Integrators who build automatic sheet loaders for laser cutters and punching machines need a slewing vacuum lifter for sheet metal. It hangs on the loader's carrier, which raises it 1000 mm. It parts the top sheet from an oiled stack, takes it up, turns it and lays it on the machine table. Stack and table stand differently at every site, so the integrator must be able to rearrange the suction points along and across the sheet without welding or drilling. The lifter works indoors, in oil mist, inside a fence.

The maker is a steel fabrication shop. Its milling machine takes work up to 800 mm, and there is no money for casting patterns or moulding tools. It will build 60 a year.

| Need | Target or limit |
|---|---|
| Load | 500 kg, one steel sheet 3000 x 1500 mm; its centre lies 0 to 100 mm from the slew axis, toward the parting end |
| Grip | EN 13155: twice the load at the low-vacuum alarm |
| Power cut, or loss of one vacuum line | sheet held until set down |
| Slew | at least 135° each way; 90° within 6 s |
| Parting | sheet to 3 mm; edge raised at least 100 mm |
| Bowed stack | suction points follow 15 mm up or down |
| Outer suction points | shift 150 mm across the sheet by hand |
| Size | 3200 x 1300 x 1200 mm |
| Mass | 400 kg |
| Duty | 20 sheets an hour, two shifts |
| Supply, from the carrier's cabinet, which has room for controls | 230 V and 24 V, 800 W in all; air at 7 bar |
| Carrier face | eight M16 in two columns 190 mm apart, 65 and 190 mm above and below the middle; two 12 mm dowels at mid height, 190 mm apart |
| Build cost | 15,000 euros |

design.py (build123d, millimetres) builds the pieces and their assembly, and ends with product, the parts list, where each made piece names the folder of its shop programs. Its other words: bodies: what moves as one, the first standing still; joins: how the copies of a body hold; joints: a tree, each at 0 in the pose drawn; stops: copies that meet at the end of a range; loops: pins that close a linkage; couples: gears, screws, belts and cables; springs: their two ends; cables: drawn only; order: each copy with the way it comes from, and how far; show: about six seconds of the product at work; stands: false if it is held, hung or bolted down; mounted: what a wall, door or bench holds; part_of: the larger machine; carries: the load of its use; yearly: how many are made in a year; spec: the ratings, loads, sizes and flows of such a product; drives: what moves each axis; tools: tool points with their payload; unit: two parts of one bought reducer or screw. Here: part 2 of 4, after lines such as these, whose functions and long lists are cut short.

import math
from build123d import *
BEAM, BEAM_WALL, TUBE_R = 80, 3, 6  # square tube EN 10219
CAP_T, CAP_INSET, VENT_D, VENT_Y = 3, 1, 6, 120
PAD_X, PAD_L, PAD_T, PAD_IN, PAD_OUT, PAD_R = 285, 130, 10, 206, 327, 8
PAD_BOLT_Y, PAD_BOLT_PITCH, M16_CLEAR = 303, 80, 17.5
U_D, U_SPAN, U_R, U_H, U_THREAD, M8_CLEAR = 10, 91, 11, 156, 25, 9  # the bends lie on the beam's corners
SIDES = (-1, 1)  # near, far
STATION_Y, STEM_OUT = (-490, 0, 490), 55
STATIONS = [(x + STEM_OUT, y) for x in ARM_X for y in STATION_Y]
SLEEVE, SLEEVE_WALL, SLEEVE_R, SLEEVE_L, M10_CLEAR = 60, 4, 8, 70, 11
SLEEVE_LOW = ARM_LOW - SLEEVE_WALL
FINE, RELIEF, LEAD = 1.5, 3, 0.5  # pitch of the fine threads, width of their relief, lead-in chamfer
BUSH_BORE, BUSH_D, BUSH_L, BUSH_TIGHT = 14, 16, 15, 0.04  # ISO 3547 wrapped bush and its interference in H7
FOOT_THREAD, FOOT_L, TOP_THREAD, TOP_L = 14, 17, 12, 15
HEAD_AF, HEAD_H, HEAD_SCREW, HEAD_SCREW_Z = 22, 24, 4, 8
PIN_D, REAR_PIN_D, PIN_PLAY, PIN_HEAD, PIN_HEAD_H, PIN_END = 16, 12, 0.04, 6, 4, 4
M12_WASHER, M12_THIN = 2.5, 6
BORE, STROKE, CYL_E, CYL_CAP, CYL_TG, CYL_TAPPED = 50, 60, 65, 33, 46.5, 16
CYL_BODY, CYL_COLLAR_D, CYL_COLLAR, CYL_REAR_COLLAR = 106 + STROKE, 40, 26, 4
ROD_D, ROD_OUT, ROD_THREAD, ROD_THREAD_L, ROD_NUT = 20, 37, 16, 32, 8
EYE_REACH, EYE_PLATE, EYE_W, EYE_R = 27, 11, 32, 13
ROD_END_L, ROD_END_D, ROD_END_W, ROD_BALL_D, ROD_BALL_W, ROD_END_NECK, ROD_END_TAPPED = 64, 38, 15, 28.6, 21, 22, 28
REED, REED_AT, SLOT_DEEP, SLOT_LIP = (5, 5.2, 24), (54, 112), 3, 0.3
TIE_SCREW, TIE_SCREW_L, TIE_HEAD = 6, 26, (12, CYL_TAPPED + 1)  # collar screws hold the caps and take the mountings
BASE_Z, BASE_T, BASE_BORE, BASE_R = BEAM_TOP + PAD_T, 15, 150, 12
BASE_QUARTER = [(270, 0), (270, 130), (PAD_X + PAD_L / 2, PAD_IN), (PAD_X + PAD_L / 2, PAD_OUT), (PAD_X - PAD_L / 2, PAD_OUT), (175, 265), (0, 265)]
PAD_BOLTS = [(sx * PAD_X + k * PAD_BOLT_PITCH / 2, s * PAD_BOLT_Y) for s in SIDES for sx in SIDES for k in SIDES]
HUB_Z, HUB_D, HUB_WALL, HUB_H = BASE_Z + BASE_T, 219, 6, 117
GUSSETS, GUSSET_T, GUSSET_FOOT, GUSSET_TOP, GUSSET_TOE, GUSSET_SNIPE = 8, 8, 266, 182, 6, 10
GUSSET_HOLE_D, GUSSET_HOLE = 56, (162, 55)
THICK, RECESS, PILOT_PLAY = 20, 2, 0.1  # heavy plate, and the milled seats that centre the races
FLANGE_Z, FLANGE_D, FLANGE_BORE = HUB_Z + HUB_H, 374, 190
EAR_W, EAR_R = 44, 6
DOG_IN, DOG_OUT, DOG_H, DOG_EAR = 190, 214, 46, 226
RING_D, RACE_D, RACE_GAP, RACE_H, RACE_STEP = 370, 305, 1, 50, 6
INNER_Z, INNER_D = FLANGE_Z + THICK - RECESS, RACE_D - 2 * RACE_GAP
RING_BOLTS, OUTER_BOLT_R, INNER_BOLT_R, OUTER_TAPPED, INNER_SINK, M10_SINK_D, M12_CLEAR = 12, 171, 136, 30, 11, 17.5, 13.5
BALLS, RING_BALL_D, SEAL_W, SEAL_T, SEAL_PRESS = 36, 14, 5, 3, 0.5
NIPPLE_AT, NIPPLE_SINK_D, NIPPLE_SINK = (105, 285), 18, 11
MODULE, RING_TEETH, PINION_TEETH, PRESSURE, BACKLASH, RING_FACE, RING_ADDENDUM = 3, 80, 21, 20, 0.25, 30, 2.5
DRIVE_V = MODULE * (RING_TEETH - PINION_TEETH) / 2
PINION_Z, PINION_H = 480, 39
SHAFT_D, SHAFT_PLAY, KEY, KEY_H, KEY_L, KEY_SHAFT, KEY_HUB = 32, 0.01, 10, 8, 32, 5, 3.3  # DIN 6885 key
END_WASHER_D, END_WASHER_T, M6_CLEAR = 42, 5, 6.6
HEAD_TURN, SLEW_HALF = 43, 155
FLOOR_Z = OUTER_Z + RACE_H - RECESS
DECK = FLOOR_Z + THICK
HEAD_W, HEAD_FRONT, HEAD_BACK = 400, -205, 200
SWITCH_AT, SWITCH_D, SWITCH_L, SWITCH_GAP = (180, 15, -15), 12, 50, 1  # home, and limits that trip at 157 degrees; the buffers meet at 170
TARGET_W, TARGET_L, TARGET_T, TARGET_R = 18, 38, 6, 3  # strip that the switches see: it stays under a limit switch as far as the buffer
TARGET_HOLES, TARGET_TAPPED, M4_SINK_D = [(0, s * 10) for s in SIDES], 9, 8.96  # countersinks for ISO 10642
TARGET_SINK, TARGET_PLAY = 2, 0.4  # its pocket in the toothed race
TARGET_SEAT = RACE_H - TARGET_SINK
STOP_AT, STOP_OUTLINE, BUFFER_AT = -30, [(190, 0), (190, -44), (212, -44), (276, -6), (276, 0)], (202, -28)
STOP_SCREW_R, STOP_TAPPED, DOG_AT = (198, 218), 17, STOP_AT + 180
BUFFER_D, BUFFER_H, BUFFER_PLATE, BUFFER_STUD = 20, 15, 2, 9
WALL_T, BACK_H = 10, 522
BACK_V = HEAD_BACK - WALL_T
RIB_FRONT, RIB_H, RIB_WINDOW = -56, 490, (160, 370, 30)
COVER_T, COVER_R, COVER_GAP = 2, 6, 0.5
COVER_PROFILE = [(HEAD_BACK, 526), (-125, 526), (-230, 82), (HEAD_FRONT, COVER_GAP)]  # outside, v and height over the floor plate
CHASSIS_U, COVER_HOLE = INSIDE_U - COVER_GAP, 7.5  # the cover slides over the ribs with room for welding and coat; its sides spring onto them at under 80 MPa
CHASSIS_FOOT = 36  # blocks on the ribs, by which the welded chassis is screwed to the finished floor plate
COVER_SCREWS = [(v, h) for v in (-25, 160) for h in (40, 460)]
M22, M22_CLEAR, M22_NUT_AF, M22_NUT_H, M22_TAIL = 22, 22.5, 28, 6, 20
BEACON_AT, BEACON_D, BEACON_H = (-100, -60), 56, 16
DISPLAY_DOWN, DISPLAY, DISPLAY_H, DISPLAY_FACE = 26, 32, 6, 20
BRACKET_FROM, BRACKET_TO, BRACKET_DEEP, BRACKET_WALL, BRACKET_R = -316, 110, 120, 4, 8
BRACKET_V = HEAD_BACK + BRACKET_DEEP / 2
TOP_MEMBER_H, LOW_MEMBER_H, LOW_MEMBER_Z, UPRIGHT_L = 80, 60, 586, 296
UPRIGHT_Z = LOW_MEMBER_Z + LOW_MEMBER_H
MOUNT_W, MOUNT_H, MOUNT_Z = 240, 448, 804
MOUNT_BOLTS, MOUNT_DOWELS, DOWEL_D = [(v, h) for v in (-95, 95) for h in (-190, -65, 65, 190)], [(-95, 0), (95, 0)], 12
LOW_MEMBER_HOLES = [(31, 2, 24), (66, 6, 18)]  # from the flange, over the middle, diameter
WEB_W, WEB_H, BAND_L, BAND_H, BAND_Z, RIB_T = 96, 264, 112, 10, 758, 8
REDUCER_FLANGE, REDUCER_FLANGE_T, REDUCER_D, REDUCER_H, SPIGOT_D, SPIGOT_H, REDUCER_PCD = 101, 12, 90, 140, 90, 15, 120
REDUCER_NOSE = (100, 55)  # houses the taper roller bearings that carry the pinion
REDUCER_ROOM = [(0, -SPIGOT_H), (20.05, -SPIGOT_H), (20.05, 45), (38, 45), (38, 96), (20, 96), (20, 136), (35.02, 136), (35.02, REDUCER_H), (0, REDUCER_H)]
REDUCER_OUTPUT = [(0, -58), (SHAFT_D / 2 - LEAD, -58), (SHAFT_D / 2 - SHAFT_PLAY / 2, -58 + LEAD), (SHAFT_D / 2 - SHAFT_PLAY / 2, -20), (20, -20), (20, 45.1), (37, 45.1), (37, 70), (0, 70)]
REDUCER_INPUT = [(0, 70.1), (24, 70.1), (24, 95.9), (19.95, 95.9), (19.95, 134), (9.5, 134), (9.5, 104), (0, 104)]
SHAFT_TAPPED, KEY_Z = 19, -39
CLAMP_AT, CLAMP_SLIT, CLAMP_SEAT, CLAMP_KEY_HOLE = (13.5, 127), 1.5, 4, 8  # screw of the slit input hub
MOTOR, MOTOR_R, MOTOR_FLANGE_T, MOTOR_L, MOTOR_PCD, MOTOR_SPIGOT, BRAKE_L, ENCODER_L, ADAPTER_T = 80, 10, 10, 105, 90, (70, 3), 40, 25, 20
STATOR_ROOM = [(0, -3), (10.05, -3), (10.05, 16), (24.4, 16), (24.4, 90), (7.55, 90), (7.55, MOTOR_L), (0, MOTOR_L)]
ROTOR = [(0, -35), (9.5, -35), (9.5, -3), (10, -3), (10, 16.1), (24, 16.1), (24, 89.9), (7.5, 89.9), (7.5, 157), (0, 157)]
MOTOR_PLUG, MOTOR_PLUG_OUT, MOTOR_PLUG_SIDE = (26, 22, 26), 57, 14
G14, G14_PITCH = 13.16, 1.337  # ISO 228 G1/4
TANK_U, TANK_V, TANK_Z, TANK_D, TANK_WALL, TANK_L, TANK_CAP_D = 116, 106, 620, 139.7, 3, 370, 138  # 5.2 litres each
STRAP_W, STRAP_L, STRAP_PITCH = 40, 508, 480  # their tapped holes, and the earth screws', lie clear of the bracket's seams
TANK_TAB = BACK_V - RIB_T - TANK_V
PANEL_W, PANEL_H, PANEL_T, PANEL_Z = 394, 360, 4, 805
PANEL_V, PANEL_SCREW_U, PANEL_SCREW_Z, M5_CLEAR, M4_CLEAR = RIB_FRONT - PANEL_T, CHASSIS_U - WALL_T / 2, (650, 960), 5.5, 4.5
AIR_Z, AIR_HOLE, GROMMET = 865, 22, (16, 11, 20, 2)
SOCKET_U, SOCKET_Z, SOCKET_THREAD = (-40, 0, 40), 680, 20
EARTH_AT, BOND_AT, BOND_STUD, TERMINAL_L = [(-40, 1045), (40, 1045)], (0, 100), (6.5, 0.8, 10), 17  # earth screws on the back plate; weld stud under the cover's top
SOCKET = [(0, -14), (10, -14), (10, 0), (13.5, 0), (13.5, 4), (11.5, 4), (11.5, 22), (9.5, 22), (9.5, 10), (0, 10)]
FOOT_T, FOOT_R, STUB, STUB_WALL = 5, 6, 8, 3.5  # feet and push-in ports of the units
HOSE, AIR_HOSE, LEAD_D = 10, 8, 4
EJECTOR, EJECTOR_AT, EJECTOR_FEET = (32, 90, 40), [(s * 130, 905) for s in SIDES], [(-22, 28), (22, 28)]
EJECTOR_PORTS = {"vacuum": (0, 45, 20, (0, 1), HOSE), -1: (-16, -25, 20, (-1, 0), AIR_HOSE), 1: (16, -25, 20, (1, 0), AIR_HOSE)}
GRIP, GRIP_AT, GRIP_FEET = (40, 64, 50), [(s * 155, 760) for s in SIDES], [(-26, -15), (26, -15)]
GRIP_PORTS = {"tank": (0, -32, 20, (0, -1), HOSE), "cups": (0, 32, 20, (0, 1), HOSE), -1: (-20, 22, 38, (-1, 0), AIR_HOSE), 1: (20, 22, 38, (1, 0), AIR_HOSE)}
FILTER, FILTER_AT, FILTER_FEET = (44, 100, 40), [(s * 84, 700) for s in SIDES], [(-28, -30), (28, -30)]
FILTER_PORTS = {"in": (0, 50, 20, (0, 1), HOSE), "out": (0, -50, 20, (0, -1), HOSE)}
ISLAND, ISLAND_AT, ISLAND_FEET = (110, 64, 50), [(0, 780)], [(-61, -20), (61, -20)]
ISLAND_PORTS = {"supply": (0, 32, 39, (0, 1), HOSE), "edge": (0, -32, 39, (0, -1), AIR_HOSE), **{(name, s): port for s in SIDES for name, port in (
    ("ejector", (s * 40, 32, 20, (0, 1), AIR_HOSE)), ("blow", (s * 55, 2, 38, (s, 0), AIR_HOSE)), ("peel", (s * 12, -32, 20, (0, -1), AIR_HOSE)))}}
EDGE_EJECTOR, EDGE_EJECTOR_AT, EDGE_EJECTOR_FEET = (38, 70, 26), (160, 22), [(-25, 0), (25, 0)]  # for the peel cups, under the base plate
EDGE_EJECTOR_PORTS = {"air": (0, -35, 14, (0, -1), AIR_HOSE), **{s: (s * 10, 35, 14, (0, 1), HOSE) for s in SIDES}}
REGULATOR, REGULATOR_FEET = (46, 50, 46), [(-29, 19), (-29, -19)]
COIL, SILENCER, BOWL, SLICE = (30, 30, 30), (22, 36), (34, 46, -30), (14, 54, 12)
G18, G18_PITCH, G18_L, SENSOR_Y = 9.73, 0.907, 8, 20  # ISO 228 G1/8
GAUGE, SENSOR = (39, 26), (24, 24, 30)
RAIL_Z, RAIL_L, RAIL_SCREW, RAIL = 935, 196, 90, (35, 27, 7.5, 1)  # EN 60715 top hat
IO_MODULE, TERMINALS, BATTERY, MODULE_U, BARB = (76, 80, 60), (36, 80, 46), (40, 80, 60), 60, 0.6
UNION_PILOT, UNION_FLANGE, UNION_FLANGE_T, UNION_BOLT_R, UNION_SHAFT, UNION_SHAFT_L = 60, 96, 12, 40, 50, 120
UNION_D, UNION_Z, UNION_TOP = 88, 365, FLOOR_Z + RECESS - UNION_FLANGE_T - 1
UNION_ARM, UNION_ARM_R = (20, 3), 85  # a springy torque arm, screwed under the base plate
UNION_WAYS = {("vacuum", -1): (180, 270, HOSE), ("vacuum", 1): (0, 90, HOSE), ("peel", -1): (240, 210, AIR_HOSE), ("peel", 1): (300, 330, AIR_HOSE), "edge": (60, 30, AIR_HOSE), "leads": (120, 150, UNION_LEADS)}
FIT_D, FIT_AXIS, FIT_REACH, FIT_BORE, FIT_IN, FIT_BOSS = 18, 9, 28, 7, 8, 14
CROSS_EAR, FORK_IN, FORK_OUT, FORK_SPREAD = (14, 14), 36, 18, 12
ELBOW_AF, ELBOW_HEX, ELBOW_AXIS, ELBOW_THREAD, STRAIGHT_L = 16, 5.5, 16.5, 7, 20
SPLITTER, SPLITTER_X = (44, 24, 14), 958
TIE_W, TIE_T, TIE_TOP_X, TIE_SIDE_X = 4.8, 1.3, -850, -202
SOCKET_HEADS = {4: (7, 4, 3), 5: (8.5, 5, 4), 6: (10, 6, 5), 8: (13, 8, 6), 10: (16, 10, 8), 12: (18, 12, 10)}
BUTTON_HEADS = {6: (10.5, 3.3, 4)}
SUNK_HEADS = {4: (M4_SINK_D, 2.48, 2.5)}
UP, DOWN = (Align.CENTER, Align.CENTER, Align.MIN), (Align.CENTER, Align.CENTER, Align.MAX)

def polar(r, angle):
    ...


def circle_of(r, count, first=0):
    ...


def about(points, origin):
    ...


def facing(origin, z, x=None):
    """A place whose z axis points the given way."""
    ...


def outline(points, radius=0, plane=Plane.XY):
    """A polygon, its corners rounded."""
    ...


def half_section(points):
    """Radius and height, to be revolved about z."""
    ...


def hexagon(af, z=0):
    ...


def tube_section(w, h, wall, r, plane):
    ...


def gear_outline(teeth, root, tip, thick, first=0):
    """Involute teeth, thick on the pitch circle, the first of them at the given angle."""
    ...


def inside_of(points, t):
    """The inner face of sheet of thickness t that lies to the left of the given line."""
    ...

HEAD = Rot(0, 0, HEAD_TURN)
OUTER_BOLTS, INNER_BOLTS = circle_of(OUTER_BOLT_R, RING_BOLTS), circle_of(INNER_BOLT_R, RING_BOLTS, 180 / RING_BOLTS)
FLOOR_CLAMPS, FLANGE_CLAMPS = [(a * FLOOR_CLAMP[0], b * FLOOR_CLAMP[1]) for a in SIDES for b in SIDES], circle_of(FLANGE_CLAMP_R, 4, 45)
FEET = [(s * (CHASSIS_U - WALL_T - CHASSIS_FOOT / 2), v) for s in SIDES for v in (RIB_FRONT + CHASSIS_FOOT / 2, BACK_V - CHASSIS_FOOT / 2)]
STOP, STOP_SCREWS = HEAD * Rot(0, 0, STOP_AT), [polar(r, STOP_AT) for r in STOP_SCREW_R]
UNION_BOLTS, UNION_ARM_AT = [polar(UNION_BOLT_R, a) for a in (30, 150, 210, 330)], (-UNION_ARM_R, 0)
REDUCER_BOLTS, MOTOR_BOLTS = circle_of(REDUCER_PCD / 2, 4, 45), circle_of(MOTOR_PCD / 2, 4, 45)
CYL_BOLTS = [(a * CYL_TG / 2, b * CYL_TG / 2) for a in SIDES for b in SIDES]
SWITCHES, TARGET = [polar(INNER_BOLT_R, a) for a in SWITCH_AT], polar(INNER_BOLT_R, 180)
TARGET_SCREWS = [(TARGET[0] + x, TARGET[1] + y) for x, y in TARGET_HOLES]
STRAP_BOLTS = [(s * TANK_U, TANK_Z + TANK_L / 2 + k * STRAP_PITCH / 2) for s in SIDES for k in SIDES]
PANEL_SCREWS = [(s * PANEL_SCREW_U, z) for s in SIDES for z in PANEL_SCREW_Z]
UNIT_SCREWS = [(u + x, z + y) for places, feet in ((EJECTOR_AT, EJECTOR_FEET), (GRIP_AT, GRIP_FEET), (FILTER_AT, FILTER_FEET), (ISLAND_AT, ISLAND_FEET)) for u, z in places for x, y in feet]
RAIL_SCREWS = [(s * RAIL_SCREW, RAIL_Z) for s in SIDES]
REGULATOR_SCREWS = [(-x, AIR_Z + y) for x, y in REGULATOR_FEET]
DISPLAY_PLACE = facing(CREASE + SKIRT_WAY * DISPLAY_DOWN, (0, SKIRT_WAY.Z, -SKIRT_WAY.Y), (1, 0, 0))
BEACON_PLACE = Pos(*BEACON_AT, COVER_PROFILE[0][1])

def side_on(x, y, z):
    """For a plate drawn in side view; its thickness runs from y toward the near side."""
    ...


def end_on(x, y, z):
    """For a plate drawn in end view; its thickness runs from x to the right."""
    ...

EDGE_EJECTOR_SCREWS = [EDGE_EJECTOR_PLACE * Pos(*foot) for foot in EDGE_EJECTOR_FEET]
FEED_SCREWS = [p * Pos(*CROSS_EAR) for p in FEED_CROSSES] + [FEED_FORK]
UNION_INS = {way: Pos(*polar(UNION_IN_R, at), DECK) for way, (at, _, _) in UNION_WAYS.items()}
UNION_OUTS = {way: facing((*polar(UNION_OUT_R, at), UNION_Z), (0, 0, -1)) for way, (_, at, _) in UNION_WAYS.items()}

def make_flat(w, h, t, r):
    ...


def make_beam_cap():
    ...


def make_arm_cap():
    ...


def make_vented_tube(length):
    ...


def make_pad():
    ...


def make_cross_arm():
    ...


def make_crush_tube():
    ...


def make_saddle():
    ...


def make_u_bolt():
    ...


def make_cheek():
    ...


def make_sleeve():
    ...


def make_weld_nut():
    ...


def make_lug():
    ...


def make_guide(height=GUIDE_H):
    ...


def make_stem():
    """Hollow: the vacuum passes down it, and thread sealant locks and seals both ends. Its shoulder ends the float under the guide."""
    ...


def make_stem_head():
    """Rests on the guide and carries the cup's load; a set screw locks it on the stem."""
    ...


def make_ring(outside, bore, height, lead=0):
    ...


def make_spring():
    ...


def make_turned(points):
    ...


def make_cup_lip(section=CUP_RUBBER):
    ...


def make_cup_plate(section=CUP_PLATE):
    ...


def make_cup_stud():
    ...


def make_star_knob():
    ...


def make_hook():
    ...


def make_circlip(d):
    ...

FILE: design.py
def make_cylinder_cap(front):
    """z = 0 is the mounting face, and the cap lies below it."""
    with BuildPart() as cap:
        Box(CYL_E, CYL_E, CYL_CAP, align=DOWN)
        fillet(cap.edges().filter_by(Axis.Z), CYL_E / 10)
        Cylinder(CYL_COLLAR_D / 2, CYL_COLLAR if front else CYL_REAR_COLLAR, align=UP)
        chamfer(cap.edges().group_by(Axis.Z)[-1], 4 if front else LEAD)
        with Locations(*CYL_BOLTS):
            Cylinder(TIE_HEAD[0] / 2 + 0.1, TIE_HEAD[1], align=DOWN, mode=Mode.SUBTRACT)
            Cylinder(M6_CLEAR / 2, CYL_CAP, align=DOWN, mode=Mode.SUBTRACT)
        with Locations(facing((0, CYL_E / 2, -CYL_CAP / 2), (0, 1, 0))):
            Cylinder(G14 / 2, ELBOW_THREAD + 3, align=DOWN, mode=Mode.SUBTRACT)
            Cylinder(3, CYL_E / 4, align=DOWN, mode=Mode.SUBTRACT)
        with Locations((0, CYL_E / 4 + 2, -CYL_CAP)):
            Cylinder(3, CYL_CAP / 2, align=UP, mode=Mode.SUBTRACT)  # air way to the bore
        if front:
            Cylinder(ROD_D / 2 + 0.05, 2 * CYL_CAP, mode=Mode.SUBTRACT)
    return cap.part


def make_collar_screw():
    with BuildPart() as screw:
        Cylinder(TIE_HEAD[0] / 2, TIE_HEAD[1], align=DOWN)
        Cylinder(TIE_SCREW / 2, TIE_HEAD[1] + TIE_SCREW_L, align=DOWN)
        Cylinder(8 / 2, CYL_TAPPED - 0.5, align=DOWN, mode=Mode.SUBTRACT)
    return screw.part


def make_cylinder_barrel():
    with BuildPart() as barrel:
        with BuildSketch():
            RectangleRounded(CYL_E - 3, CYL_E - 3, CYL_E / 6)
            Circle(BORE / 2, mode=Mode.SUBTRACT)
            with PolarLocations((CYL_E - 3) / 2, 2):
                Rectangle(2 * SLOT_DEEP, REED[1], mode=Mode.SUBTRACT)  # T slots for the reed switches
            with PolarLocations((CYL_E - 3) / 2 - SLOT_DEEP * 0.75, 2):
                Rectangle(SLOT_DEEP / 2, REED[1] + 2 * SLOT_LIP, mode=Mode.SUBTRACT)
            with Locations(*CYL_BOLTS):
                Circle(TIE_SCREW / 2, mode=Mode.SUBTRACT)
        extrude(amount=CYL_BODY - 2 * CYL_CAP)
    return barrel.part


def make_cylinder_rod():
    """Drawn right out; z = 0 is the inner face of the front cap."""
    with BuildPart() as rod:
        Cylinder(BORE / 2 - 0.1, CYL_BODY - 2 * CYL_CAP - STROKE, align=DOWN)
        Cylinder(ROD_D / 2, CYL_CAP + ROD_OUT + STROKE, align=UP)
        Cylinder(ROD_THREAD / 2, CYL_CAP + ROD_OUT + STROKE + ROD_THREAD_L, align=UP)
        chamfer(rod.edges().group_by(Axis.Z)[-1], 2 * LEAD)
    return rod.part


def make_eye_bracket():
    with BuildPart() as eye:
        Box(CYL_E, CYL_E, EYE_PLATE, align=DOWN)
        fillet(eye.edges().filter_by(Axis.Z), CYL_E / 10)
        with BuildSketch(Plane.XZ):
            with Locations((0, -EYE_REACH)):
                Circle(EYE_R)
                Rectangle(2 * EYE_R, EYE_REACH, align=(Align.CENTER, Align.MIN))
                Circle(REAR_PIN_D / 2, mode=Mode.SUBTRACT)
        extrude(amount=EYE_W / 2, both=True)
        Cylinder(CYL_COLLAR_D / 2 + 0.05, CYL_REAR_COLLAR + LEAD, align=DOWN, mode=Mode.SUBTRACT)
        with Locations(*CYL_BOLTS):
            Cylinder(M8_CLEAR / 2, EYE_PLATE, align=DOWN, mode=Mode.SUBTRACT)
    return eye.part


def make_rod_end():
    with BuildPart() as end:
        Cylinder(ROD_END_D / 2, ROD_END_W, rotation=(90, 0, 0))
        fillet(end.edges().filter_by(GeomType.CIRCLE), 2)
        with Locations((0, 0, -ROD_END_L)):
            Cylinder(ROD_END_NECK / 2, ROD_END_L - ROD_END_D / 2 + 2, align=UP)
        extrude(hexagon(ROD_END_NECK + 0.1, -ROD_END_L), ROD_NUT)
        with Locations((0, 0, -ROD_END_L)):
            Cylinder(ROD_THREAD / 2, ROD_END_TAPPED, align=UP, mode=Mode.SUBTRACT)
        Sphere(ROD_BALL_D / 2, rotation=(90, 0, 0))
        with Locations(*[facing((0, s * ROD_BALL_W / 2, 0), (0, s, 0)) for s in SIDES]):
            Cylinder(ROD_BALL_D / 2, ROD_BALL_D, align=UP, mode=Mode.SUBTRACT)
        Cylinder(PIN_D / 2, ROD_END_D, rotation=(90, 0, 0), mode=Mode.SUBTRACT)
    return end.part


def make_reed_switch():
    with BuildPart() as reed:
        Box(*REED[::-1], align=UP)
        Box(REED[2] / 4, REED[1] + 2 * SLOT_LIP, SLOT_DEEP / 2, align=UP)
    return reed.part


# ================================================================ pedestal
def make_base_plate():
    half = BASE_QUARTER[1:-1] + [(-x, y) for x, y in BASE_QUARTER[-2:0:-1]]
    with BuildPart() as base:
        with BuildSketch():
            add(outline(half + [(-x, -y) for x, y in half], BASE_R))
            Circle(BASE_BORE / 2, mode=Mode.SUBTRACT)  # hose way
            with Locations(*PAD_BOLTS):
                Circle(M16_CLEAR / 2, mode=Mode.SUBTRACT)
            with Locations(*[(p.position.X, p.position.Y) for p in FEED_SCREWS + EDGE_EJECTOR_SCREWS]):
                Circle(4 / 2, mode=Mode.SUBTRACT)  # tapped M4
            with Locations(UNION_ARM_AT):
                Circle(6 / 2, mode=Mode.SUBTRACT)  # tapped M6
            with Locations(*FLANGE_CLAMPS):
                Circle(M8_CLEAR / 2, mode=Mode.SUBTRACT)
        extrude(amount=BASE_T)
    return base.part


def make_hub():
    return make_ring(HUB_D, HUB_D - 2 * HUB_WALL, HUB_H)


def make_gusset():
    r, c = HUB_D / 2, GUSSET_SNIPE
    with BuildPart() as gusset:
        with BuildSketch():
            add(outline([(r + c, 0), (GUSSET_FOOT, 0), (GUSSET_FOOT, GUSSET_TOE), (GUSSET_TOP, HUB_H), (r + c, HUB_H), (r, HUB_H - c), (r, c)]))
            with Locations(GUSSET_HOLE):
                Circle(GUSSET_HOLE_D / 2, mode=Mode.SUBTRACT)
        extrude(amount=GUSSET_T)
    return gusset.part


def make_pedestal_flange():
    with BuildPart() as flange:
        with BuildSketch() as plan:
            Circle(FLANGE_D / 2)
            with Locations(polar(DOG_EAR / 2, DOG_AT)):
                Rectangle(DOG_EAR, EAR_W, rotation=DOG_AT)  # for the stop dog
            fillet([v for v in plan.vertices() if v.X < 0], EAR_R)
            Circle(FLANGE_BORE / 2, mode=Mode.SUBTRACT)
            with Locations(*INNER_BOLTS):
                Circle(10 / 2, mode=Mode.SUBTRACT)  # tapped M10
            with Locations(*FLANGE_CLAMPS):
                Circle(M8_CLEAR / 2, mode=Mode.SUBTRACT)
        extrude(amount=THICK)
        with Locations((0, 0, THICK)):
            Cylinder((INNER_D + PILOT_PLAY) / 2, RECESS, align=DOWN, mode=Mode.SUBTRACT)  # centres the toothed race
    return flange.part


def make_stop_dog():
    return make_flat(DOG_OUT - DOG_IN, DOG_H, THICK, 2)


def make_outer_race():
    with BuildPart() as race:
        add(make_ring(RING_D, RACE_D + 2 * RACE_GAP, RACE_H, 2 * LEAD))
        with Locations((0, 0, (RACE_H - RACE_STEP) / 2)):
            Torus(RACE_D / 2, RING_BALL_D / 2 + 0.05, mode=Mode.SUBTRACT)
        with Locations(*[(x, y, RACE_H) for x, y in OUTER_BOLTS]):
            Cylinder(12 / 2, OUTER_TAPPED, align=DOWN, mode=Mode.SUBTRACT)
        with Locations(*[nipple_place(a) for a in NIPPLE_AT]):
            Cylinder(NIPPLE_SINK_D / 2, NIPPLE_SINK + 1, align=UP, mode=Mode.SUBTRACT)
            Cylinder(6 / 2, 8, align=DOWN, mode=Mode.SUBTRACT)
            Cylinder(3 / 2, 18, align=DOWN, mode=Mode.SUBTRACT)
    return race.part


def nipple_place(angle):
    return facing((*polar(RING_D / 2 - NIPPLE_SINK, angle), (RACE_H - RACE_STEP) / 2), (*polar(1, angle), 0))


def make_inner_race():
    pitch = MODULE * RING_TEETH / 2
    with BuildPart() as race:
        Cylinder(INNER_D / 2, RACE_H, align=UP)
        chamfer(race.edges().filter_by(GeomType.CIRCLE), LEAD)
        with Locations((0, 0, (RACE_H + RACE_STEP) / 2)):
            Torus(RACE_D / 2, RING_BALL_D / 2 + 0.05, mode=Mode.SUBTRACT)
        with Locations(*[(x, y, RACE_H) for x, y in INNER_BOLTS]):
            CounterBoreHole(M10_CLEAR / 2, M10_SINK_D / 2, INNER_SINK)
        with Locations((*TARGET, TARGET_SEAT)):
            add(make_flat(TARGET_W + TARGET_PLAY, TARGET_L + TARGET_PLAY, TARGET_SINK, TARGET_R), mode=Mode.SUBTRACT)
        with Locations(*[(x, y, TARGET_SEAT) for x, y in TARGET_SCREWS]):
            Cylinder(4 / 2, TARGET_TAPPED, align=DOWN, mode=Mode.SUBTRACT)  # tapped M4 for the switch target
        Cylinder(pitch + 1.5 * MODULE, RACE_H - RING_FACE, align=UP, mode=Mode.SUBTRACT)
        extrude(gear_outline(RING_TEETH, pitch - RING_ADDENDUM, pitch + 1.25 * MODULE, math.pi * MODULE / 2 + BACKLASH / 2, HEAD_TURN + 90), RACE_H, dir=(0, 0, 1), mode=Mode.SUBTRACT)
    return race.part


def make_switch_target():
    with BuildPart() as target:
        add(make_flat(TARGET_W, TARGET_L, TARGET_T, TARGET_R))
        with Locations(*[(x, y, TARGET_T) for x, y in TARGET_HOLES]):
            CounterSinkHole(M4_CLEAR / 2, M4_SINK_D / 2, counter_sink_angle=90)
    return target.part


def make_ball_row():
    with BuildPart() as row:
        with Locations((0, 0, -RING_BALL_D / 2 - 2)):
            add(make_ring(RACE_D + RACE_GAP, RACE_D - RACE_GAP, RING_BALL_D + 4))  # cage
        with PolarLocations(RACE_D / 2, BALLS):
            Sphere(RING_BALL_D / 2, rotation=(0, 90, 0))
    return row.part


def make_grease_nipple():
    with BuildPart() as nipple:
        extrude(hexagon(7), 3)
        revolve(half_section([(0, -5.5), (3, -5.5), (3, 3), (2.45, 4.4), (2.45, 5.8), (3.25, 6.8), (3.25, 7.9), (1.6, 10.5), (0, 10.5)]), Axis.Z)
    return nipple.part


# ================================================================ head
def make_floor_plate():
    with BuildPart() as floor:
        with BuildSketch():
            with Locations((0, (HEAD_FRONT + HEAD_BACK) / 2)):
                RectangleRounded(HEAD_W, HEAD_BACK - HEAD_FRONT, 3)
            Circle(UNION_PILOT / 2, mode=Mode.SUBTRACT)  # H7 for the rotary union
            with Locations(*UNION_BOLTS):
                Circle(M6_CLEAR / 2, mode=Mode.SUBTRACT)
            with Locations(*OUTER_BOLTS):
                Circle(M12_CLEAR / 2, mode=Mode.SUBTRACT)
            with Locations(*FLOOR_CLAMPS, *STOP_SCREWS):
                Circle(M8_CLEAR / 2, mode=Mode.SUBTRACT)
            with Locations(*FEET):
                Circle(12 / 2, mode=Mode.SUBTRACT)  # tapped M12
            with Locations(*SWITCHES):
                Circle(SWITCH_D / 2, mode=Mode.SUBTRACT)  # tapped M12 x 1
            with Locations((0, DRIVE_V)):
                Circle(SPIGOT_D / 2, mode=Mode.SUBTRACT)  # H7 for the reducer
                with Locations(*REDUCER_BOLTS):
                    Circle(8 / 2, mode=Mode.SUBTRACT)  # tapped M8
        extrude(amount=THICK)
        Cylinder((RING_D + PILOT_PLAY) / 2, RECESS, align=UP, mode=Mode.SUBTRACT)  # centres the outer race
        chamfer(floor.edges().filter_by(GeomType.CIRCLE).filter_by(lambda e: abs(e.radius - SPIGOT_D / 2) < 0.01).sort_by(Axis.Z)[-1], LEAD)
    return floor.part


def make_foot():
    with BuildPart() as foot:
        add(make_flat(CHASSIS_FOOT, CHASSIS_FOOT, THICK, 2))
        Cylinder(M12_CLEAR / 2, THICK, align=UP, mode=Mode.SUBTRACT)
    return foot.part


BACK_TAPPED = {8: STRAP_BOLTS, 5: EARTH_AT, 4: REGULATOR_SCREWS, SOCKET_THREAD: [(u, SOCKET_Z) for u in SOCKET_U]}


def make_back_plate():
    with BuildPart() as back:
        with BuildSketch():
            Rectangle(2 * CHASSIS_U, BACK_H, align=(Align.CENTER, Align.MIN))
            with Locations((0, AIR_Z - DECK)):
                Circle(AIR_HOLE / 2, mode=Mode.SUBTRACT)
            for d, spots in BACK_TAPPED.items():
                with Locations(*about(spots, (0, DECK))):
                    Circle(d / 2, mode=Mode.SUBTRACT)
        extrude(amount=WALL_T)
    return back.part


RIB_TAPPED = 14


def make_rib():
    with BuildPart() as rib:
        with BuildSketch():
            add(outline([(RIB_FRONT, 0), (BACK_V, 0), (BACK_V, RIB_H), (RIB_FRONT, RIB_H)]))
            with Locations(((RIB_FRONT + BACK_V) / 2, RIB_H / 2)):
                RectangleRounded(*RIB_WINDOW, mode=Mode.SUBTRACT)
            with Locations(*COVER_SCREWS):
                Circle(6 / 2, mode=Mode.SUBTRACT)  # tapped M6
        extrude(amount=WALL_T)
        with Locations(*[facing((RIB_FRONT, z - DECK, WALL_T / 2), (-1, 0, 0)) for z in PANEL_SCREW_Z]):
            Cylinder(5 / 2, RIB_TAPPED, align=DOWN, mode=Mode.SUBTRACT)  # tapped M5 for the panel
            Cylinder(4.2 / 2, RIB_TAPPED + 3, align=DOWN, mode=Mode.SUBTRACT)
    return rib.part


def make_slew_stop():
    with BuildPart() as stop:
        with BuildSketch():
            add(outline(STOP_OUTLINE))
            with Locations(BUFFER_AT):
                Circle(6 / 2, mode=Mode.SUBTRACT)  # tapped M6 for a buffer on each side
        extrude(amount=THICK)
        with Locations(*[facing((r, 0, THICK / 2), (0, 1, 0)) for r in STOP_SCREW_R]):
            Cylinder(8 / 2, STOP_TAPPED, align=DOWN, mode=Mode.SUBTRACT)  # tapped M8
            Cylinder(6.8 / 2, STOP_TAPPED + 4, align=DOWN, mode=Mode.SUBTRACT)
    return stop.part


def make_switch():
    return make_turned([(0, 0), (SWITCH_D / 2, 0), (SWITCH_D / 2, SWITCH_L), (0, SWITCH_L)])


def make_buffer_stud():
    return make_turned([(0, -BUFFER_STUD), (3, -BUFFER_STUD), (3, 0), (BUFFER_D / 2, 0), (BUFFER_D / 2, BUFFER_PLATE), (0, BUFFER_PLATE)])


def make_buffer_rubber():
    with BuildPart() as rubber:
        Cylinder(BUFFER_D / 2, BUFFER_H - BUFFER_PLATE, align=UP)
        fillet(rubber.edges().group_by(Axis.Z)[-1], 2)
    return rubber.part


def make_bracket_flange():
    with BuildPart() as flange:
        with BuildSketch():
            RectangleRounded(MOUNT_W, MOUNT_H, BRACKET_R)
            with Locations(*MOUNT_BOLTS):
                Circle(M16_CLEAR / 2, mode=Mode.SUBTRACT)  # eight M16 to the carrier, which gives the 1000 mm lift
            with Locations(*MOUNT_DOWELS):
                Circle(DOWEL_D / 2, mode=Mode.SUBTRACT)  # H7 for ISO 2338 dowels
        extrude(amount=THICK)
    return flange.part


def make_member(height, holes):
    with BuildPart() as member:
        extrude(tube_section(BRACKET_DEEP, height, BRACKET_WALL, BRACKET_R, Plane.YZ), BRACKET_TO - BRACKET_FROM)
        for x, z, d, way in holes:
            with Locations(facing((x, 0, z), (0, way, 0))):
                Cylinder(d / 2, BRACKET_DEEP, align=UP, mode=Mode.SUBTRACT)
    return member.part


TOP_MEMBER_VENT = ((BRACKET_TO - BRACKET_FROM) / 2, 0, VENT_D, 1)


def make_top_member():
    return make_member(TOP_MEMBER_H, [TOP_MEMBER_VENT])


def make_low_member():
    return make_member(LOW_MEMBER_H, [(*hole, -1) for hole in LOW_MEMBER_HOLES])


def make_upright():
    return make_vented_tube(UPRIGHT_L)


def make_bracket_web():
    return make_flat(WEB_W, WEB_H, RIB_T, 2)


def make_bracket_band():
    return make_flat(BAND_L, BAND_H, RIB_T, 2)


def make_bracket_end():
    return make_flat(BRACKET_DEEP + RIB_T, MOUNT_H, RIB_T, 2)


COVER_INSIDE = inside_of(COVER_PROFILE, COVER_T)


def corners_at(sketch, points):
    return [v for v in sketch.vertices() if any(math.dist((v.X, v.Y), p) < 0.01 for p in points)]


def make_cover():
    with BuildPart() as cover:
        with BuildSketch(Plane.YZ) as section:
            add(outline(COVER_PROFILE + COVER_INSIDE[::-1]))
            fillet(corners_at(section, COVER_INSIDE[1:3]), COVER_R)
            fillet(corners_at(section, COVER_PROFILE[1:3]), COVER_R + COVER_T)
        extrude(amount=HEAD_W / 2, both=True)
        with Locations(BEACON_PLACE, DISPLAY_PLACE):
            Cylinder(M22_CLEAR / 2, 3 * COVER_T, mode=Mode.SUBTRACT)
    return cover.part


def make_cover_side():
    with BuildPart() as side:
        with BuildSketch() as flat:
            add(outline(COVER_INSIDE + [(HEAD_BACK, COVER_INSIDE[-1][1])]))
            fillet(corners_at(flat, COVER_INSIDE[1:3]), COVER_R)
            with Locations(*COVER_SCREWS):
                Circle(COVER_HOLE / 2, mode=Mode.SUBTRACT)
        extrude(amount=COVER_T)
    return side.part


def make_beacon():
    with BuildPart() as beacon:
        Cylinder(BEACON_D / 2, BEACON_H, align=UP)
        fillet(beacon.edges().group_by(Axis.Z)[-1], BEACON_H * 0.7)
        Cylinder(M22 / 2, M22_TAIL, align=DOWN)
    return beacon.part


def make_display():
    with BuildPart() as display:
        add(make_flat(DISPLAY, DISPLAY, DISPLAY_H, 3))
        Cylinder(M22 / 2, M22_TAIL, align=DOWN)
        with Locations((0, 0, DISPLAY_H)):
            Cylinder(DISPLAY_FACE / 2, 2, align=DOWN, mode=Mode.SUBTRACT)
    return display.part


# ================================================================ slew drive
def make_pinion():
    pitch = MODULE * PINION_TEETH / 2
    with BuildPart() as pinion:
        extrude(gear_outline(PINION_TEETH, pitch - 1.25 * MODULE, pitch + MODULE, math.pi * MODULE / 2 - BACKLASH / 2), PINION_H, dir=(0, 0, 1))
        Cylinder(SHAFT_D / 2, PINION_H, align=UP, mode=Mode.SUBTRACT)
        chamfer(pinion.faces().sort_by(Axis.Z)[-1].inner_wires()[0].edges(), LEAD)
        Box(SHAFT_D / 2 + KEY_HUB, KEY, PINION_H, align=(Align.MIN, Align.CENTER, Align.MIN), mode=Mode.SUBTRACT)  # DIN 6885 keyway
    return pinion.part


def make_end_washer():
    return make_ring(END_WASHER_D, M8_CLEAR, END_WASHER_T, LEAD)


CLAMP_PLACE = facing((CLAMP_AT[0], CLAMP_SEAT, CLAMP_AT[1]), (0, 1, 0))
KEY_PLACE = facing((SHAFT_D / 2 - KEY_SHAFT, 0, KEY_Z), (1, 0, 0), (0, 0, 1))


def make_key():
    with BuildPart() as key:
        with BuildSketch():
            SlotOverall(KEY_L, KEY)
        extrude(amount=KEY_H)
    return key.part


def make_reducer_case():
    with BuildPart() as case:
        add(make_flat(REDUCER_FLANGE, REDUCER_FLANGE, REDUCER_FLANGE_T, 6))
        Cylinder(REDUCER_NOSE[0] / 2, REDUCER_NOSE[1], align=UP)
        Cylinder(REDUCER_D / 2, REDUCER_H - ADAPTER_T, align=UP)
        Cylinder(SPIGOT_D / 2 - 0.01, SPIGOT_H, align=DOWN)
        chamfer(case.edges().group_by(Axis.Z)[0], LEAD)
        with Locations((0, 0, REDUCER_H - ADAPTER_T)):
            add(make_flat(MOTOR, MOTOR, ADAPTER_T, MOTOR_R))
        revolve(half_section(REDUCER_ROOM), Axis.Z, mode=Mode.SUBTRACT)
        with Locations(*REDUCER_BOLTS):
            Cylinder(M8_CLEAR / 2, REDUCER_FLANGE_T, align=UP, mode=Mode.SUBTRACT)
        with Locations(*[(x, y, REDUCER_H) for x, y in MOTOR_BOLTS]):
            Cylinder(6 / 2, ADAPTER_T - 4, align=DOWN, mode=Mode.SUBTRACT)
        with Locations(CLAMP_PLACE):
            Cylinder(CLAMP_KEY_HOLE / 2, REDUCER_D, align=UP, mode=Mode.SUBTRACT)  # for the key of the hub screw
    return case.part


def make_reducer_input():
    with BuildPart() as hub:
        revolve(half_section(REDUCER_INPUT), Axis.Z)
        with Locations((0, 0, REDUCER_INPUT[-1][1] + 2)):
            Box(REDUCER_D, CLAMP_SLIT, REDUCER_H, align=(Align.MIN, Align.CENTER, Align.MIN), mode=Mode.SUBTRACT)
        with Locations(CLAMP_PLACE):
            Cylinder(SOCKET_HEADS[4][0] / 2 + 0.25, REDUCER_D, align=UP, mode=Mode.SUBTRACT)
            Cylinder(M4_CLEAR / 2, CLAMP_SEAT, align=DOWN, mode=Mode.SUBTRACT)
            Cylinder(4 / 2, REDUCER_D, align=DOWN, mode=Mode.SUBTRACT)
    return hub.part


def make_reducer_output():
    with BuildPart() as shaft:
        revolve(half_section(REDUCER_OUTPUT), Axis.Z)
        with Locations(KEY_PLACE):
            add(make_key(), mode=Mode.SUBTRACT)
        with Locations((0, 0, REDUCER_OUTPUT[0][1])):
            Cylinder(8 / 2, SHAFT_TAPPED, align=UP, mode=Mode.SUBTRACT)
    return shaft.part


def motor_section(z=0):
    with BuildSketch(Plane.XY.offset(z)) as sketch:
        Rectangle(MOTOR, MOTOR)
        with Locations(*circle_of(MOTOR_PCD / 2 + 4, 4, 45)):
            Circle(11, mode=Mode.SUBTRACT)  # room for the screw heads and the key
    return sketch.sketch


def make_servo_stator():
    with BuildPart() as stator:
        add(make_flat(MOTOR, MOTOR, MOTOR_FLANGE_T, MOTOR_R))
        extrude(motor_section(), MOTOR_L)
        Cylinder(MOTOR_SPIGOT[0] / 2, MOTOR_SPIGOT[1], align=DOWN)
        with Locations((MOTOR / 2, MOTOR_PLUG_SIDE / 2, MOTOR_L - 2)):
            Box(*MOTOR_PLUG, align=(Align.MIN, Align.CENTER, Align.MAX))  # keyed plug for power and brake
        revolve(half_section(STATOR_ROOM), Axis.Z, mode=Mode.SUBTRACT)
        with Locations(*MOTOR_BOLTS):
            Cylinder(M6_CLEAR / 2, MOTOR_FLANGE_T, align=UP, mode=Mode.SUBTRACT)
    return stator.part


def make_servo_brake():
    with BuildPart() as brake:
        extrude(motor_section(), BRAKE_L)
        Cylinder(ROTOR[-2][0] + 0.1, BRAKE_L, align=UP, mode=Mode.SUBTRACT)
    return brake.part


def make_servo_encoder():
    with BuildPart() as encoder:
        extrude(motor_section(), ENCODER_L)
        with Locations((MOTOR / 2, -MOTOR_PLUG_SIDE / 2, 0)):
            Box(*MOTOR_PLUG[:2], ENCODER_L - 2, align=(Align.MIN, Align.CENTER, Align.MIN))  # keyed plug
        Cylinder(ROTOR[-2][0] + 0.1, ENCODER_L - 10, align=UP, mode=Mode.SUBTRACT)
    return encoder.part


# ================================================================ vacuum and control gear
def make_tank_shell():
    return make_ring(TANK_D, TANK_D - 2 * TANK_WALL, TANK_L)


def make_tank_cap():
    with BuildPart() as cap:
        with BuildSketch():
            Circle(TANK_CAP_D / 2)
            Rectangle(STRAP_W - 10, TANK_TAB, align=(Align.CENTER, Align.MIN))
            Circle(G14 / 2, mode=Mode.SUBTRACT)  # tapped G1/4
        extrude(amount=RIB_T)
    return cap.part


def make_tank_strap():
    with BuildPart() as strap:
        with BuildSketch():
            RectangleRounded(STRAP_W, STRAP_L, PAD_R)
            with GridLocations(0, STRAP_PITCH, 1, 2):
                Circle(M8_CLEAR / 2, mode=Mode.SUBTRACT)
        extrude(amount=RIB_T)
    return strap.part


def make_panel():
    with BuildPart() as panel:
        with BuildSketch():
            RectangleRounded(PANEL_W, PANEL_H, 3)
            with Locations(*[(u + math.copysign(M5_CLEAR, u), z - PANEL_Z) for u, z in PANEL_SCREWS]):
                SlotCenterToCenter(2 * M5_CLEAR + 1, M5_CLEAR, mode=Mode.SUBTRACT)  # open slots: holes would leave no edge
            for d, spots in ((4, UNIT_SCREWS + RAIL_SCREWS), (GROMMET[0], [(0, AIR_Z)])):
                with Locations(*about(spots, (0, PANEL_Z))):
                    Circle(d / 2, mode=Mode.SUBTRACT)
        extrude(amount=PANEL_T)
    return panel.part


def make_grommet():
    hole, bore, outside, lip = (v / 2 for v in GROMMET[:3] + (2 * GROMMET[3],))
    return make_turned([(bore, -PANEL_T - lip), (hole - LEAD, -PANEL_T - lip), (outside - LEAD, -PANEL_T), (hole, -PANEL_T), (hole, 0), (outside, 0), (outside, lip), (bore, lip)])

def make_union_ports(places):
    with BuildPart() as ports:
        for way, (_, _, tube) in UNION_WAYS.items():
            with Locations(places[way]):
                Cylinder(tube / 2 + STUB_WALL, STUB, align=UP)
                Cylinder(tube / 2 + 0.1, STUB, align=UP, mode=Mode.SUBTRACT)
    return ports.part


def make_union_shaft():
    seat, pilot = FLOOR_Z + RECESS, (UNION_PILOT - PIN_PLAY) / 2
    under, end = seat - UNION_FLANGE_T, UNION_TOP - UNION_SHAFT_L
    with BuildPart() as shaft:
        revolve(half_section([(0, end), (UNION_SHAFT / 2, end), (UNION_SHAFT / 2, under), (UNION_FLANGE / 2, under), (UNION_FLANGE / 2, seat),
                              (pilot, seat), (pilot, DECK - 2 * LEAD), (pilot - 2 * LEAD, DECK), (0, DECK)]), Axis.Z)
        add(make_union_ports(UNION_INS))
        with Locations(*[(x, y, seat) for x, y in UNION_BOLTS]):
            Cylinder(6 / 2, UNION_FLANGE_T, align=DOWN, mode=Mode.SUBTRACT)
    return shaft.part


def make_union_housing():
    """The half that turns with the frame."""
    (wide, t), r = UNION_ARM, UNION_D / 2
    arm = [(1 - r, UNION_Z + wide), (-r - t, UNION_Z + wide), (-r - t, BASE_Z), (-UNION_ARM_R - wide / 2, BASE_Z), (-UNION_ARM_R - wide / 2, BASE_Z - t), (-r, BASE_Z - t), (-r, UNION_Z), (1 - r, UNION_Z)]
    with BuildPart() as housing:
        with Locations((0, 0, UNION_TOP)):
            Cylinder(r, UNION_TOP - UNION_Z, align=DOWN)
            Cylinder(UNION_SHAFT / 2 + 0.05, UNION_SHAFT_L + 0.1, align=DOWN, mode=Mode.SUBTRACT)
        add(make_union_ports(UNION_OUTS))
        extrude(outline(arm, plane=Plane.XZ), wide / 2, both=True)
        with Locations((*UNION_ARM_AT, BASE_Z)):
            Cylinder(M6_CLEAR / 2, t, align=DOWN, mode=Mode.SUBTRACT)
    return housing.part


def port_place(port):
    x, y, out, way, _ = port
    return facing((x, y, out), (*way, 0))


def make_unit(size, feet, ports):
    """The body of a pneumatic unit, with its feet and push-in ports."""
    with BuildPart() as unit:
        add(make_flat(*size, 2))
        with BuildSketch():
            for x, y in feet:
                with Locations((x - math.copysign(FOOT_R, x), y)):
                    SlotOverall(4 * FOOT_R, 2 * FOOT_R)
                with Locations((x, y)):
                    Circle(M4_CLEAR / 2, mode=Mode.SUBTRACT)
        extrude(amount=FOOT_T)
        for port in ports.values():
            with Locations(port_place(port)):
                Cylinder(port[-1] / 2 + STUB_WALL, STUB, align=UP)
                Cylinder(port[-1] / 2 + 0.1, STUB, align=UP, mode=Mode.SUBTRACT)
    return unit.part


def make_ejector():
    with BuildPart() as ejector:
        add(make_unit(EJECTOR, EJECTOR_FEET, EJECTOR_PORTS))
        with Locations((0, 0, EJECTOR[2])):
            Cylinder(SILENCER[0] / 2, SILENCER[1], align=UP)
    return ejector.part


def make_peel_ejector():
    with BuildPart() as ejector:
        add(make_unit(EDGE_EJECTOR, EDGE_EJECTOR_FEET, EDGE_EJECTOR_PORTS))
        with Locations((0, 0, EDGE_EJECTOR[2])):
            with GridLocations(SLICE[0] + 3, 0, 2, 1):
                Box(*SLICE, align=UP)  # suction and blow-off valves
    return ejector.part


def make_grip_valve():
    with BuildPart() as valve:
        add(make_unit(GRIP, GRIP_FEET, GRIP_PORTS))
        with Locations((0, 0, GRIP[2])):
            add(make_flat(*COIL, 4))
    return valve.part


def make_vacuum_filter():
    with BuildPart() as unit:
        add(make_unit(FILTER, FILTER_FEET, FILTER_PORTS))
        with Locations((0, BOWL[2], FILTER[2])):
            Cylinder(BOWL[0] / 2, BOWL[1], align=UP)
        fillet(unit.edges().group_by(Axis.Z)[-1], 8)
        with Locations((0, SENSOR_Y, FILTER[2])):
            Cylinder(G18 / 2, G18_L + 2, align=DOWN, mode=Mode.SUBTRACT)
    return unit.part


def make_valve_island():
    with BuildPart() as island:
        add(make_unit(ISLAND, ISLAND_FEET, ISLAND_PORTS))
        with Locations((0, 0, ISLAND[2])):
            with GridLocations(SLICE[0] + 3, 0, 6, 1):
                Box(*SLICE, align=UP)
    return island.part


def make_regulator():
    w, h, deep = REGULATOR
    with BuildPart() as unit:
        add(make_unit(REGULATOR, REGULATOR_FEET, {}))
        with Locations(facing((0, h / 2, deep / 2), (0, 1, 0))):
            Cylinder(w * 0.35, h * 0.8, align=UP)  # knob
        with Locations(facing((0, -h / 2, deep / 2), (0, -1, 0))):
            Cylinder(w * 0.42, h * 1.5, align=UP)  # bowl
        with Locations((0, 0, deep)):
            Cylinder(GAUGE[0] / 2, GAUGE[1], align=UP)
        with Locations(facing((w / 2, 0, deep / 2), (1, 0, 0), (0, 1, 0))):
            Box(w - 6, deep - 6, w, align=UP)  # lockout valve
            with Locations((0, 0, w)):
                Cylinder(16.66 / 2, 12, align=DOWN, mode=Mode.SUBTRACT)  # air inlet, ISO 228 G3/8
        Cylinder(HOSE / 2 + STUB_WALL, WALL_T + 2, align=DOWN)
        Cylinder(HOSE / 2 + 0.1, WALL_T + 2, align=DOWN, mode=Mode.SUBTRACT)
    return unit.part


def make_vacuum_sensor():
    with BuildPart() as sensor:
        Cylinder(G18 / 2, G18_L, align=DOWN)
        extrude(hexagon(14), G18_L)
        with Locations((0, 0, G18_L)):
            add(make_flat(*SENSOR, 2))
    return sensor.part


def make_rail():
    wide, hat, high, t = RAIL
    half = [(hat / 2, 0), (hat / 2, high - t), (wide / 2, high - t), (wide / 2, high), (hat / 2 - t, high), (hat / 2 - t, t)]
    with BuildPart() as rail:
        extrude(outline(half + [(-y, z) for y, z in half[::-1]], plane=Plane.YZ), RAIL_L / 2, both=True)
        with GridLocations(2 * RAIL_SCREW, 0, 2, 1):
            Cylinder(M4_CLEAR / 2, t, align=UP, mode=Mode.SUBTRACT)
    return rail.part


def make_module(size):
    """A housing that clips round the lips of the rail, with a row of terminals above and below."""
    w, h, deep = size
    wide, hat, high, t = RAIL
    with BuildPart() as module:
        with Locations((0, 0, high - t - 2)):
            Box(w, h, deep - high + t + 2, align=UP)
        Box(w, wide - 2 * BARB, high, align=UP, mode=Mode.SUBTRACT)
        with Locations((0, 0, high)):
            Box(w, wide, t, align=DOWN, mode=Mode.SUBTRACT)
        with Locations((0, 0, deep)):
            with GridLocations(6, h - 14, w // 6 - 1, 2):
                Box(4, 6, 3, align=DOWN, mode=Mode.SUBTRACT)
    return module.part


def make_weld_stud():
    flange, thick, length = BOND_STUD
    return make_turned([(0, 0), (flange / 2, 0), (flange / 2, thick), (5 / 2, thick), (5 / 2, length), (0, length)])


def make_ring_terminal():
    with BuildPart() as terminal:
        add(make_ring(10, M5_CLEAR, 1))
        with Locations((0, -4, 0)):
            Box(5, 6, 1, align=(Align.CENTER, Align.MAX, Align.MIN))
        with Locations(facing((0, -9, 2.5), (0, -1, 0))):
            Cylinder(2.5, 8, align=UP)
    return terminal.part


# ================================================================ fittings
def make_elbow(thread, shut_off=False):
    with BuildPart() as elbow:
        Cylinder(thread / 2, ELBOW_THREAD, align=DOWN)
        extrude(hexagon(ELBOW_AF), ELBOW_HEX)
        with Locations((0, 0, ELBOW_HEX)):
            Cylinder(FIT_D / 2 + 1, ELBOW_AXIS - ELBOW_HEX + FIT_D / 2 + 1, align=UP)
        with Locations(facing((0, 0, ELBOW_AXIS), (1, 0, 0))):
            Cylinder(FIT_D / 2, FIT_REACH, align=UP)
            Cylinder(FIT_BORE / 2, FIT_REACH, align=UP, mode=Mode.SUBTRACT)
        with Locations(facing((FIT_REACH, 0, ELBOW_AXIS), (1, 0, 0))):
            Cylinder(HOSE / 2 + 0.1, FIT_IN, align=DOWN, mode=Mode.SUBTRACT)
        with Locations((0, 0, ELBOW_AXIS + FIT_BORE / 2 + 1)):
            Cylinder(FIT_BORE / 2 + 0.2, 2 * ELBOW_AXIS, align=DOWN, mode=Mode.SUBTRACT)
        if shut_off:
            with Locations((0, 0, ELBOW_AXIS + FIT_D / 2 + 1)):
                add(make_flat(FIT_D, 6, 8, 2))  # quarter-turn knob
    return elbow.part


def make_straight_fitting():
    with BuildPart() as fitting:
        Cylinder(G14 / 2, ELBOW_THREAD, align=DOWN)
        extrude(hexagon(ELBOW_AF), ELBOW_HEX)
        Cylinder(AIR_HOSE / 2 + 3, STRAIGHT_L, align=UP)
        Cylinder(5 / 2, 2 * STRAIGHT_L, mode=Mode.SUBTRACT)
        with Locations((0, 0, STRAIGHT_L)):
            Cylinder(AIR_HOSE / 2 + 0.1, FIT_IN, align=DOWN, mode=Mode.SUBTRACT)
    return fitting.part


def make_cross():
    legs = [facing((*polar(FIT_REACH, a), FIT_AXIS), (*polar(1, a), 0)) for a in (0, 90, 180, 270)]
    with BuildPart() as cross:
        add(make_flat(FIT_D + 2, FIT_D + 2, FIT_D + 1, 1))
        with Locations(*legs):
            Cylinder(FIT_D / 2 - 0.5, FIT_REACH - FIT_AXIS, align=DOWN)
        with Locations(CROSS_EAR):
            add(make_flat(FIT_BOSS, FIT_BOSS, FIT_BOSS, 3))
            Cylinder(M4_CLEAR / 2, FIT_BOSS, align=UP, mode=Mode.SUBTRACT)
        with Locations((0, 0, FIT_AXIS)):
            Box(FIT_AXIS, FIT_AXIS, FIT_AXIS, mode=Mode.SUBTRACT)
        with Locations(*legs):
            Cylinder(FIT_BORE / 2, FIT_REACH - 4, align=DOWN, mode=Mode.SUBTRACT)
            Cylinder(HOSE / 2 + 0.1, FIT_IN, align=DOWN, mode=Mode.SUBTRACT)
    return cross.part


def make_fork(tube):
    """A Y connector: one tube in from -x, two out to +x, and a screw between them."""
    wide, r = FORK_SPREAD + FIT_D / 2, FIT_D / 2
    legs = [facing((-FORK_IN, 0, FIT_AXIS), (-1, 0, 0))] + [facing((FORK_OUT, s * FORK_SPREAD, FIT_AXIS), (1, 0, 0)) for s in SIDES]
    with BuildPart() as fork:
        extrude(outline([(-FORK_IN + 12, -r), (-6, -wide), (6, -wide), (6, wide), (-6, wide), (-FORK_IN + 12, r)], 2), FIT_D)
        with Locations(*legs):
            Cylinder(r - 1, FIT_BOSS, align=DOWN)
        with Locations((-10, 0, FIT_AXIS)):
            Box(FIT_AXIS, 2 * FORK_SPREAD + 2, FIT_AXIS, mode=Mode.SUBTRACT)
        with Locations(*legs):
            Cylinder(FIT_BORE / 2 - 0.5, FIT_REACH - 2, align=DOWN, mode=Mode.SUBTRACT)
            Cylinder(tube / 2 + 0.1, FIT_IN, align=DOWN, mode=Mode.SUBTRACT)
        with Locations((0, 0, FIT_D)):
            CounterBoreHole(M4_CLEAR / 2, 4, FIT_D - FIT_BOSS)
    return fork.part


def make_splitter():
    with BuildPart() as splitter:
        add(make_flat(*SPLITTER, 5))
        Cylinder(M4_CLEAR / 2, SPLITTER[2], align=UP, mode=Mode.SUBTRACT)
    return splitter.part


def make_cable_tie():
    """Round a beam and one hose on its top."""
    with BuildPart() as tie:
        with BuildSketch(Plane.YZ):
            for grow, mode in ((TIE_T, Mode.ADD), (0, Mode.SUBTRACT)):
                with BuildSketch(mode=mode):
                    RectangleRounded(BEAM + 2 * grow, BEAM + 2 * grow, TUBE_R + grow)
                    with Locations((0, BEAM / 2)):
                        SlotOverall(2 * (HOSE + 1.5 + grow), HOSE + 3 + 2 * grow, rotation=90)
        extrude(amount=TIE_W / 2, both=True)
        with Locations((0, 0, -BEAM / 2 - TIE_T)):
            Box(TIE_W + 3, 8, 5, align=DOWN)  # ratchet head
    return tie.part


# ================================================================ fasteners
def make_socket_screw(d, length):
    head, high, key = SOCKET_HEADS[d]
    with BuildPart() as screw:
        Cylinder(head / 2, high, align=UP)
        Cylinder(d / 2, length, align=DOWN)
        chamfer(screw.edges().group_by(Axis.Z)[-1] + screw.edges().group_by(Axis.Z)[0], LEAD)
        extrude(hexagon(key, high), -0.55 * high, mode=Mode.SUBTRACT)
    return screw.part


def make_button_screw(d, length):
    head, high, key = BUTTON_HEADS[d]
    with BuildPart() as screw:
        with BuildSketch(Plane.XZ):
            with BuildLine():
                Polyline((key * 0.6, high), (0, high), (0, -length), (d / 2 - LEAD, -length), (d / 2, LEAD - length), (d / 2, 0), (head / 2, 0), (head / 2, LEAD))
                RadiusArc((head / 2, LEAD), (key * 0.6, high), -head / 2)
            make_face()
        revolve(axis=Axis.Z)
        extrude(hexagon(key, high), -0.6 * high, mode=Mode.SUBTRACT)
    return screw.part


def make_sunk_screw(d, length):
    head, high, key = SUNK_HEADS[d]
    with BuildPart() as screw:
        revolve(half_section([(0, 0), (head / 2, 0), (d / 2, -high), (d / 2, LEAD - length), (d / 2 - LEAD, -length), (0, -length)]), Axis.Z)
        extrude(hexagon(key), -0.7 * high, mode=Mode.SUBTRACT)
    return screw.part


def make_set_screw(d, length):
    with BuildPart() as screw:
        Cylinder(d / 2, length, align=DOWN)
        chamfer(screw.edges().group_by(Axis.Z)[0], LEAD)
        extrude(hexagon(d / 2), -0.47 * d, mode=Mode.SUBTRACT)
    return screw.part


def make_nut(d, af, high, flange=0):
    corner = af * 0.6
    with BuildPart() as nut:
        extrude(hexagon(af), high)
        revolve(half_section([(0, 0), (af / 2 - 0.2, 0), (corner, af / 15), (corner, high - af / 15), (af / 2 - 0.2, high), (0, high)]), Axis.Z, mode=Mode.INTERSECT)
        if flange:
            Cylinder(flange / 2, high / 5, align=UP)
        if d:
            Cylinder(d / 2, high, align=UP, mode=Mode.SUBTRACT)
    return nut.part


def make_lock_nut(d, af, high, over_all):
    with BuildPart() as nut:
        add(make_nut(d, af, high))
        revolve(half_section([(d / 2, high), (af * 0.47, high), (af * 0.47, over_all - 1.7), (af * 0.4, over_all), (d / 2, over_all)]), Axis.Z)
    return nut.part


def make_hex_bolt(d, length, af, high):
    with BuildPart() as bolt:
        add(make_nut(0, af, high))
        Cylinder(d / 2, length, align=DOWN)
        chamfer(bolt.edges().group_by(Axis.Z)[0], LEAD)
    return bolt.part


FLIP = Rot(180, 0, 0)

if __name__ == "__main__":
    cap_beam, cap_arm, pad, cheek, hook = make_beam_cap(), make_arm_cap(), make_pad(), make_cheek(), make_hook()
    arm, crush_tube, saddle, u_bolt, gusset = make_cross_arm(), make_crush_tube(), make_saddle(), make_u_bolt(), make_gusset()
    sleeve, lug, guide, stem, stem_head, spring = make_sleeve(), make_lug(), make_guide(), make_stem(), make_stem_head(), make_spring()
    bush, weld_nut, knob = make_ring(BUSH_D + BUSH_TIGHT, BUSH_BORE, BUSH_L, 0.2), make_weld_nut(), make_star_knob()
    m8_nut, m10_nut, head_screw, switch, switch_nut = make_nut(8, 13, 8, 17.9), make_nut(10, 15, 10, 21.8), make_set_screw(HEAD_SCREW, 5), make_switch(), make_nut(SWITCH_D, 18, M12_THIN)
    cup_lip, cup_plate, cup_stud, cup_valve = make_cup_lip(), make_cup_plate(), make_cup_stud(), make_elbow(TOP_THREAD, shut_off=True)
    m4_short, m4_long, m6, m8 = (make_socket_screw(*size) for size in ((4, 10), (4, 20), (6, 20), (8, 25)))
    m10, m12, m16, m16_nut = make_socket_screw(10, 55), make_socket_screw(12, 40), make_hex_bolt(16, 50, 24, 10), make_lock_nut(16, 24, 14.8, 19.6)
    cross, fork, clip, tie, m22_nut = make_cross(), make_fork(HOSE), make_circlip(PIN_D), make_cable_tie(), make_nut(M22, M22_NUT_AF, M22_NUT_H)
    socket, sleeves = make_turned(SOCKET), [Pos(x - STEM_OUT, y, SLEEVE_LOW + SLEEVE / 2) for x, y in STATIONS]
    buffers = [STOP * facing((BUFFER_AT[0], s * THICK / 2, FLOOR_Z + BUFFER_AT[1]), (0, s, 0)) for s in SIDES]
    collar_screw = make_collar_screw()
    assembly = Compound(children=[
        HEAD * Pos(0, 0, FLOOR_Z) * make_floor_plate(),  # Floor plate-1
        HEAD * side_on(0, HEAD_BACK, DECK) * make_back_plate(),  # Back plate-1
        *[HEAD * end_on(u, 0, DECK) * make_rib() for u in (-CHASSIS_U, CHASSIS_U - WALL_T)],  # Rib
        *[HEAD * Pos(u, v, DECK) * make_foot() for u, v in FEET],  # Foot
        *[HEAD * Pos(u, v, DECK + THICK) * make_socket_screw(12, 35) for u, v in FEET],  # Foot screw
        STOP * side_on(0, THICK / 2, FLOOR_Z) * make_slew_stop(),  # Slew stop-1
        *[HEAD * Pos(u, v, DECK) * make_socket_screw(8, 35) for u, v in STOP_SCREWS],  # Stop screw
        *[p * make_buffer_stud() for p in buffers],  # Buffer stud
        *[p * Pos(0, 0, BUFFER_PLATE) * make_buffer_rubber() for p in buffers],  # Buffer rubber
        HEAD * end_on(BRACKET_FROM - THICK, BRACKET_V, MOUNT_Z) * make_bracket_flange(),  # Bracket flange-1
        HEAD * Pos(BRACKET_FROM, BRACKET_V, UPRIGHT_Z + UPRIGHT_L + TOP_MEMBER_H / 2) * make_top_member(),  # Top member-1
        HEAD * Pos(BRACKET_FROM, BRACKET_V, LOW_MEMBER_Z + LOW_MEMBER_H / 2) * make_low_member(),  # Low member-1
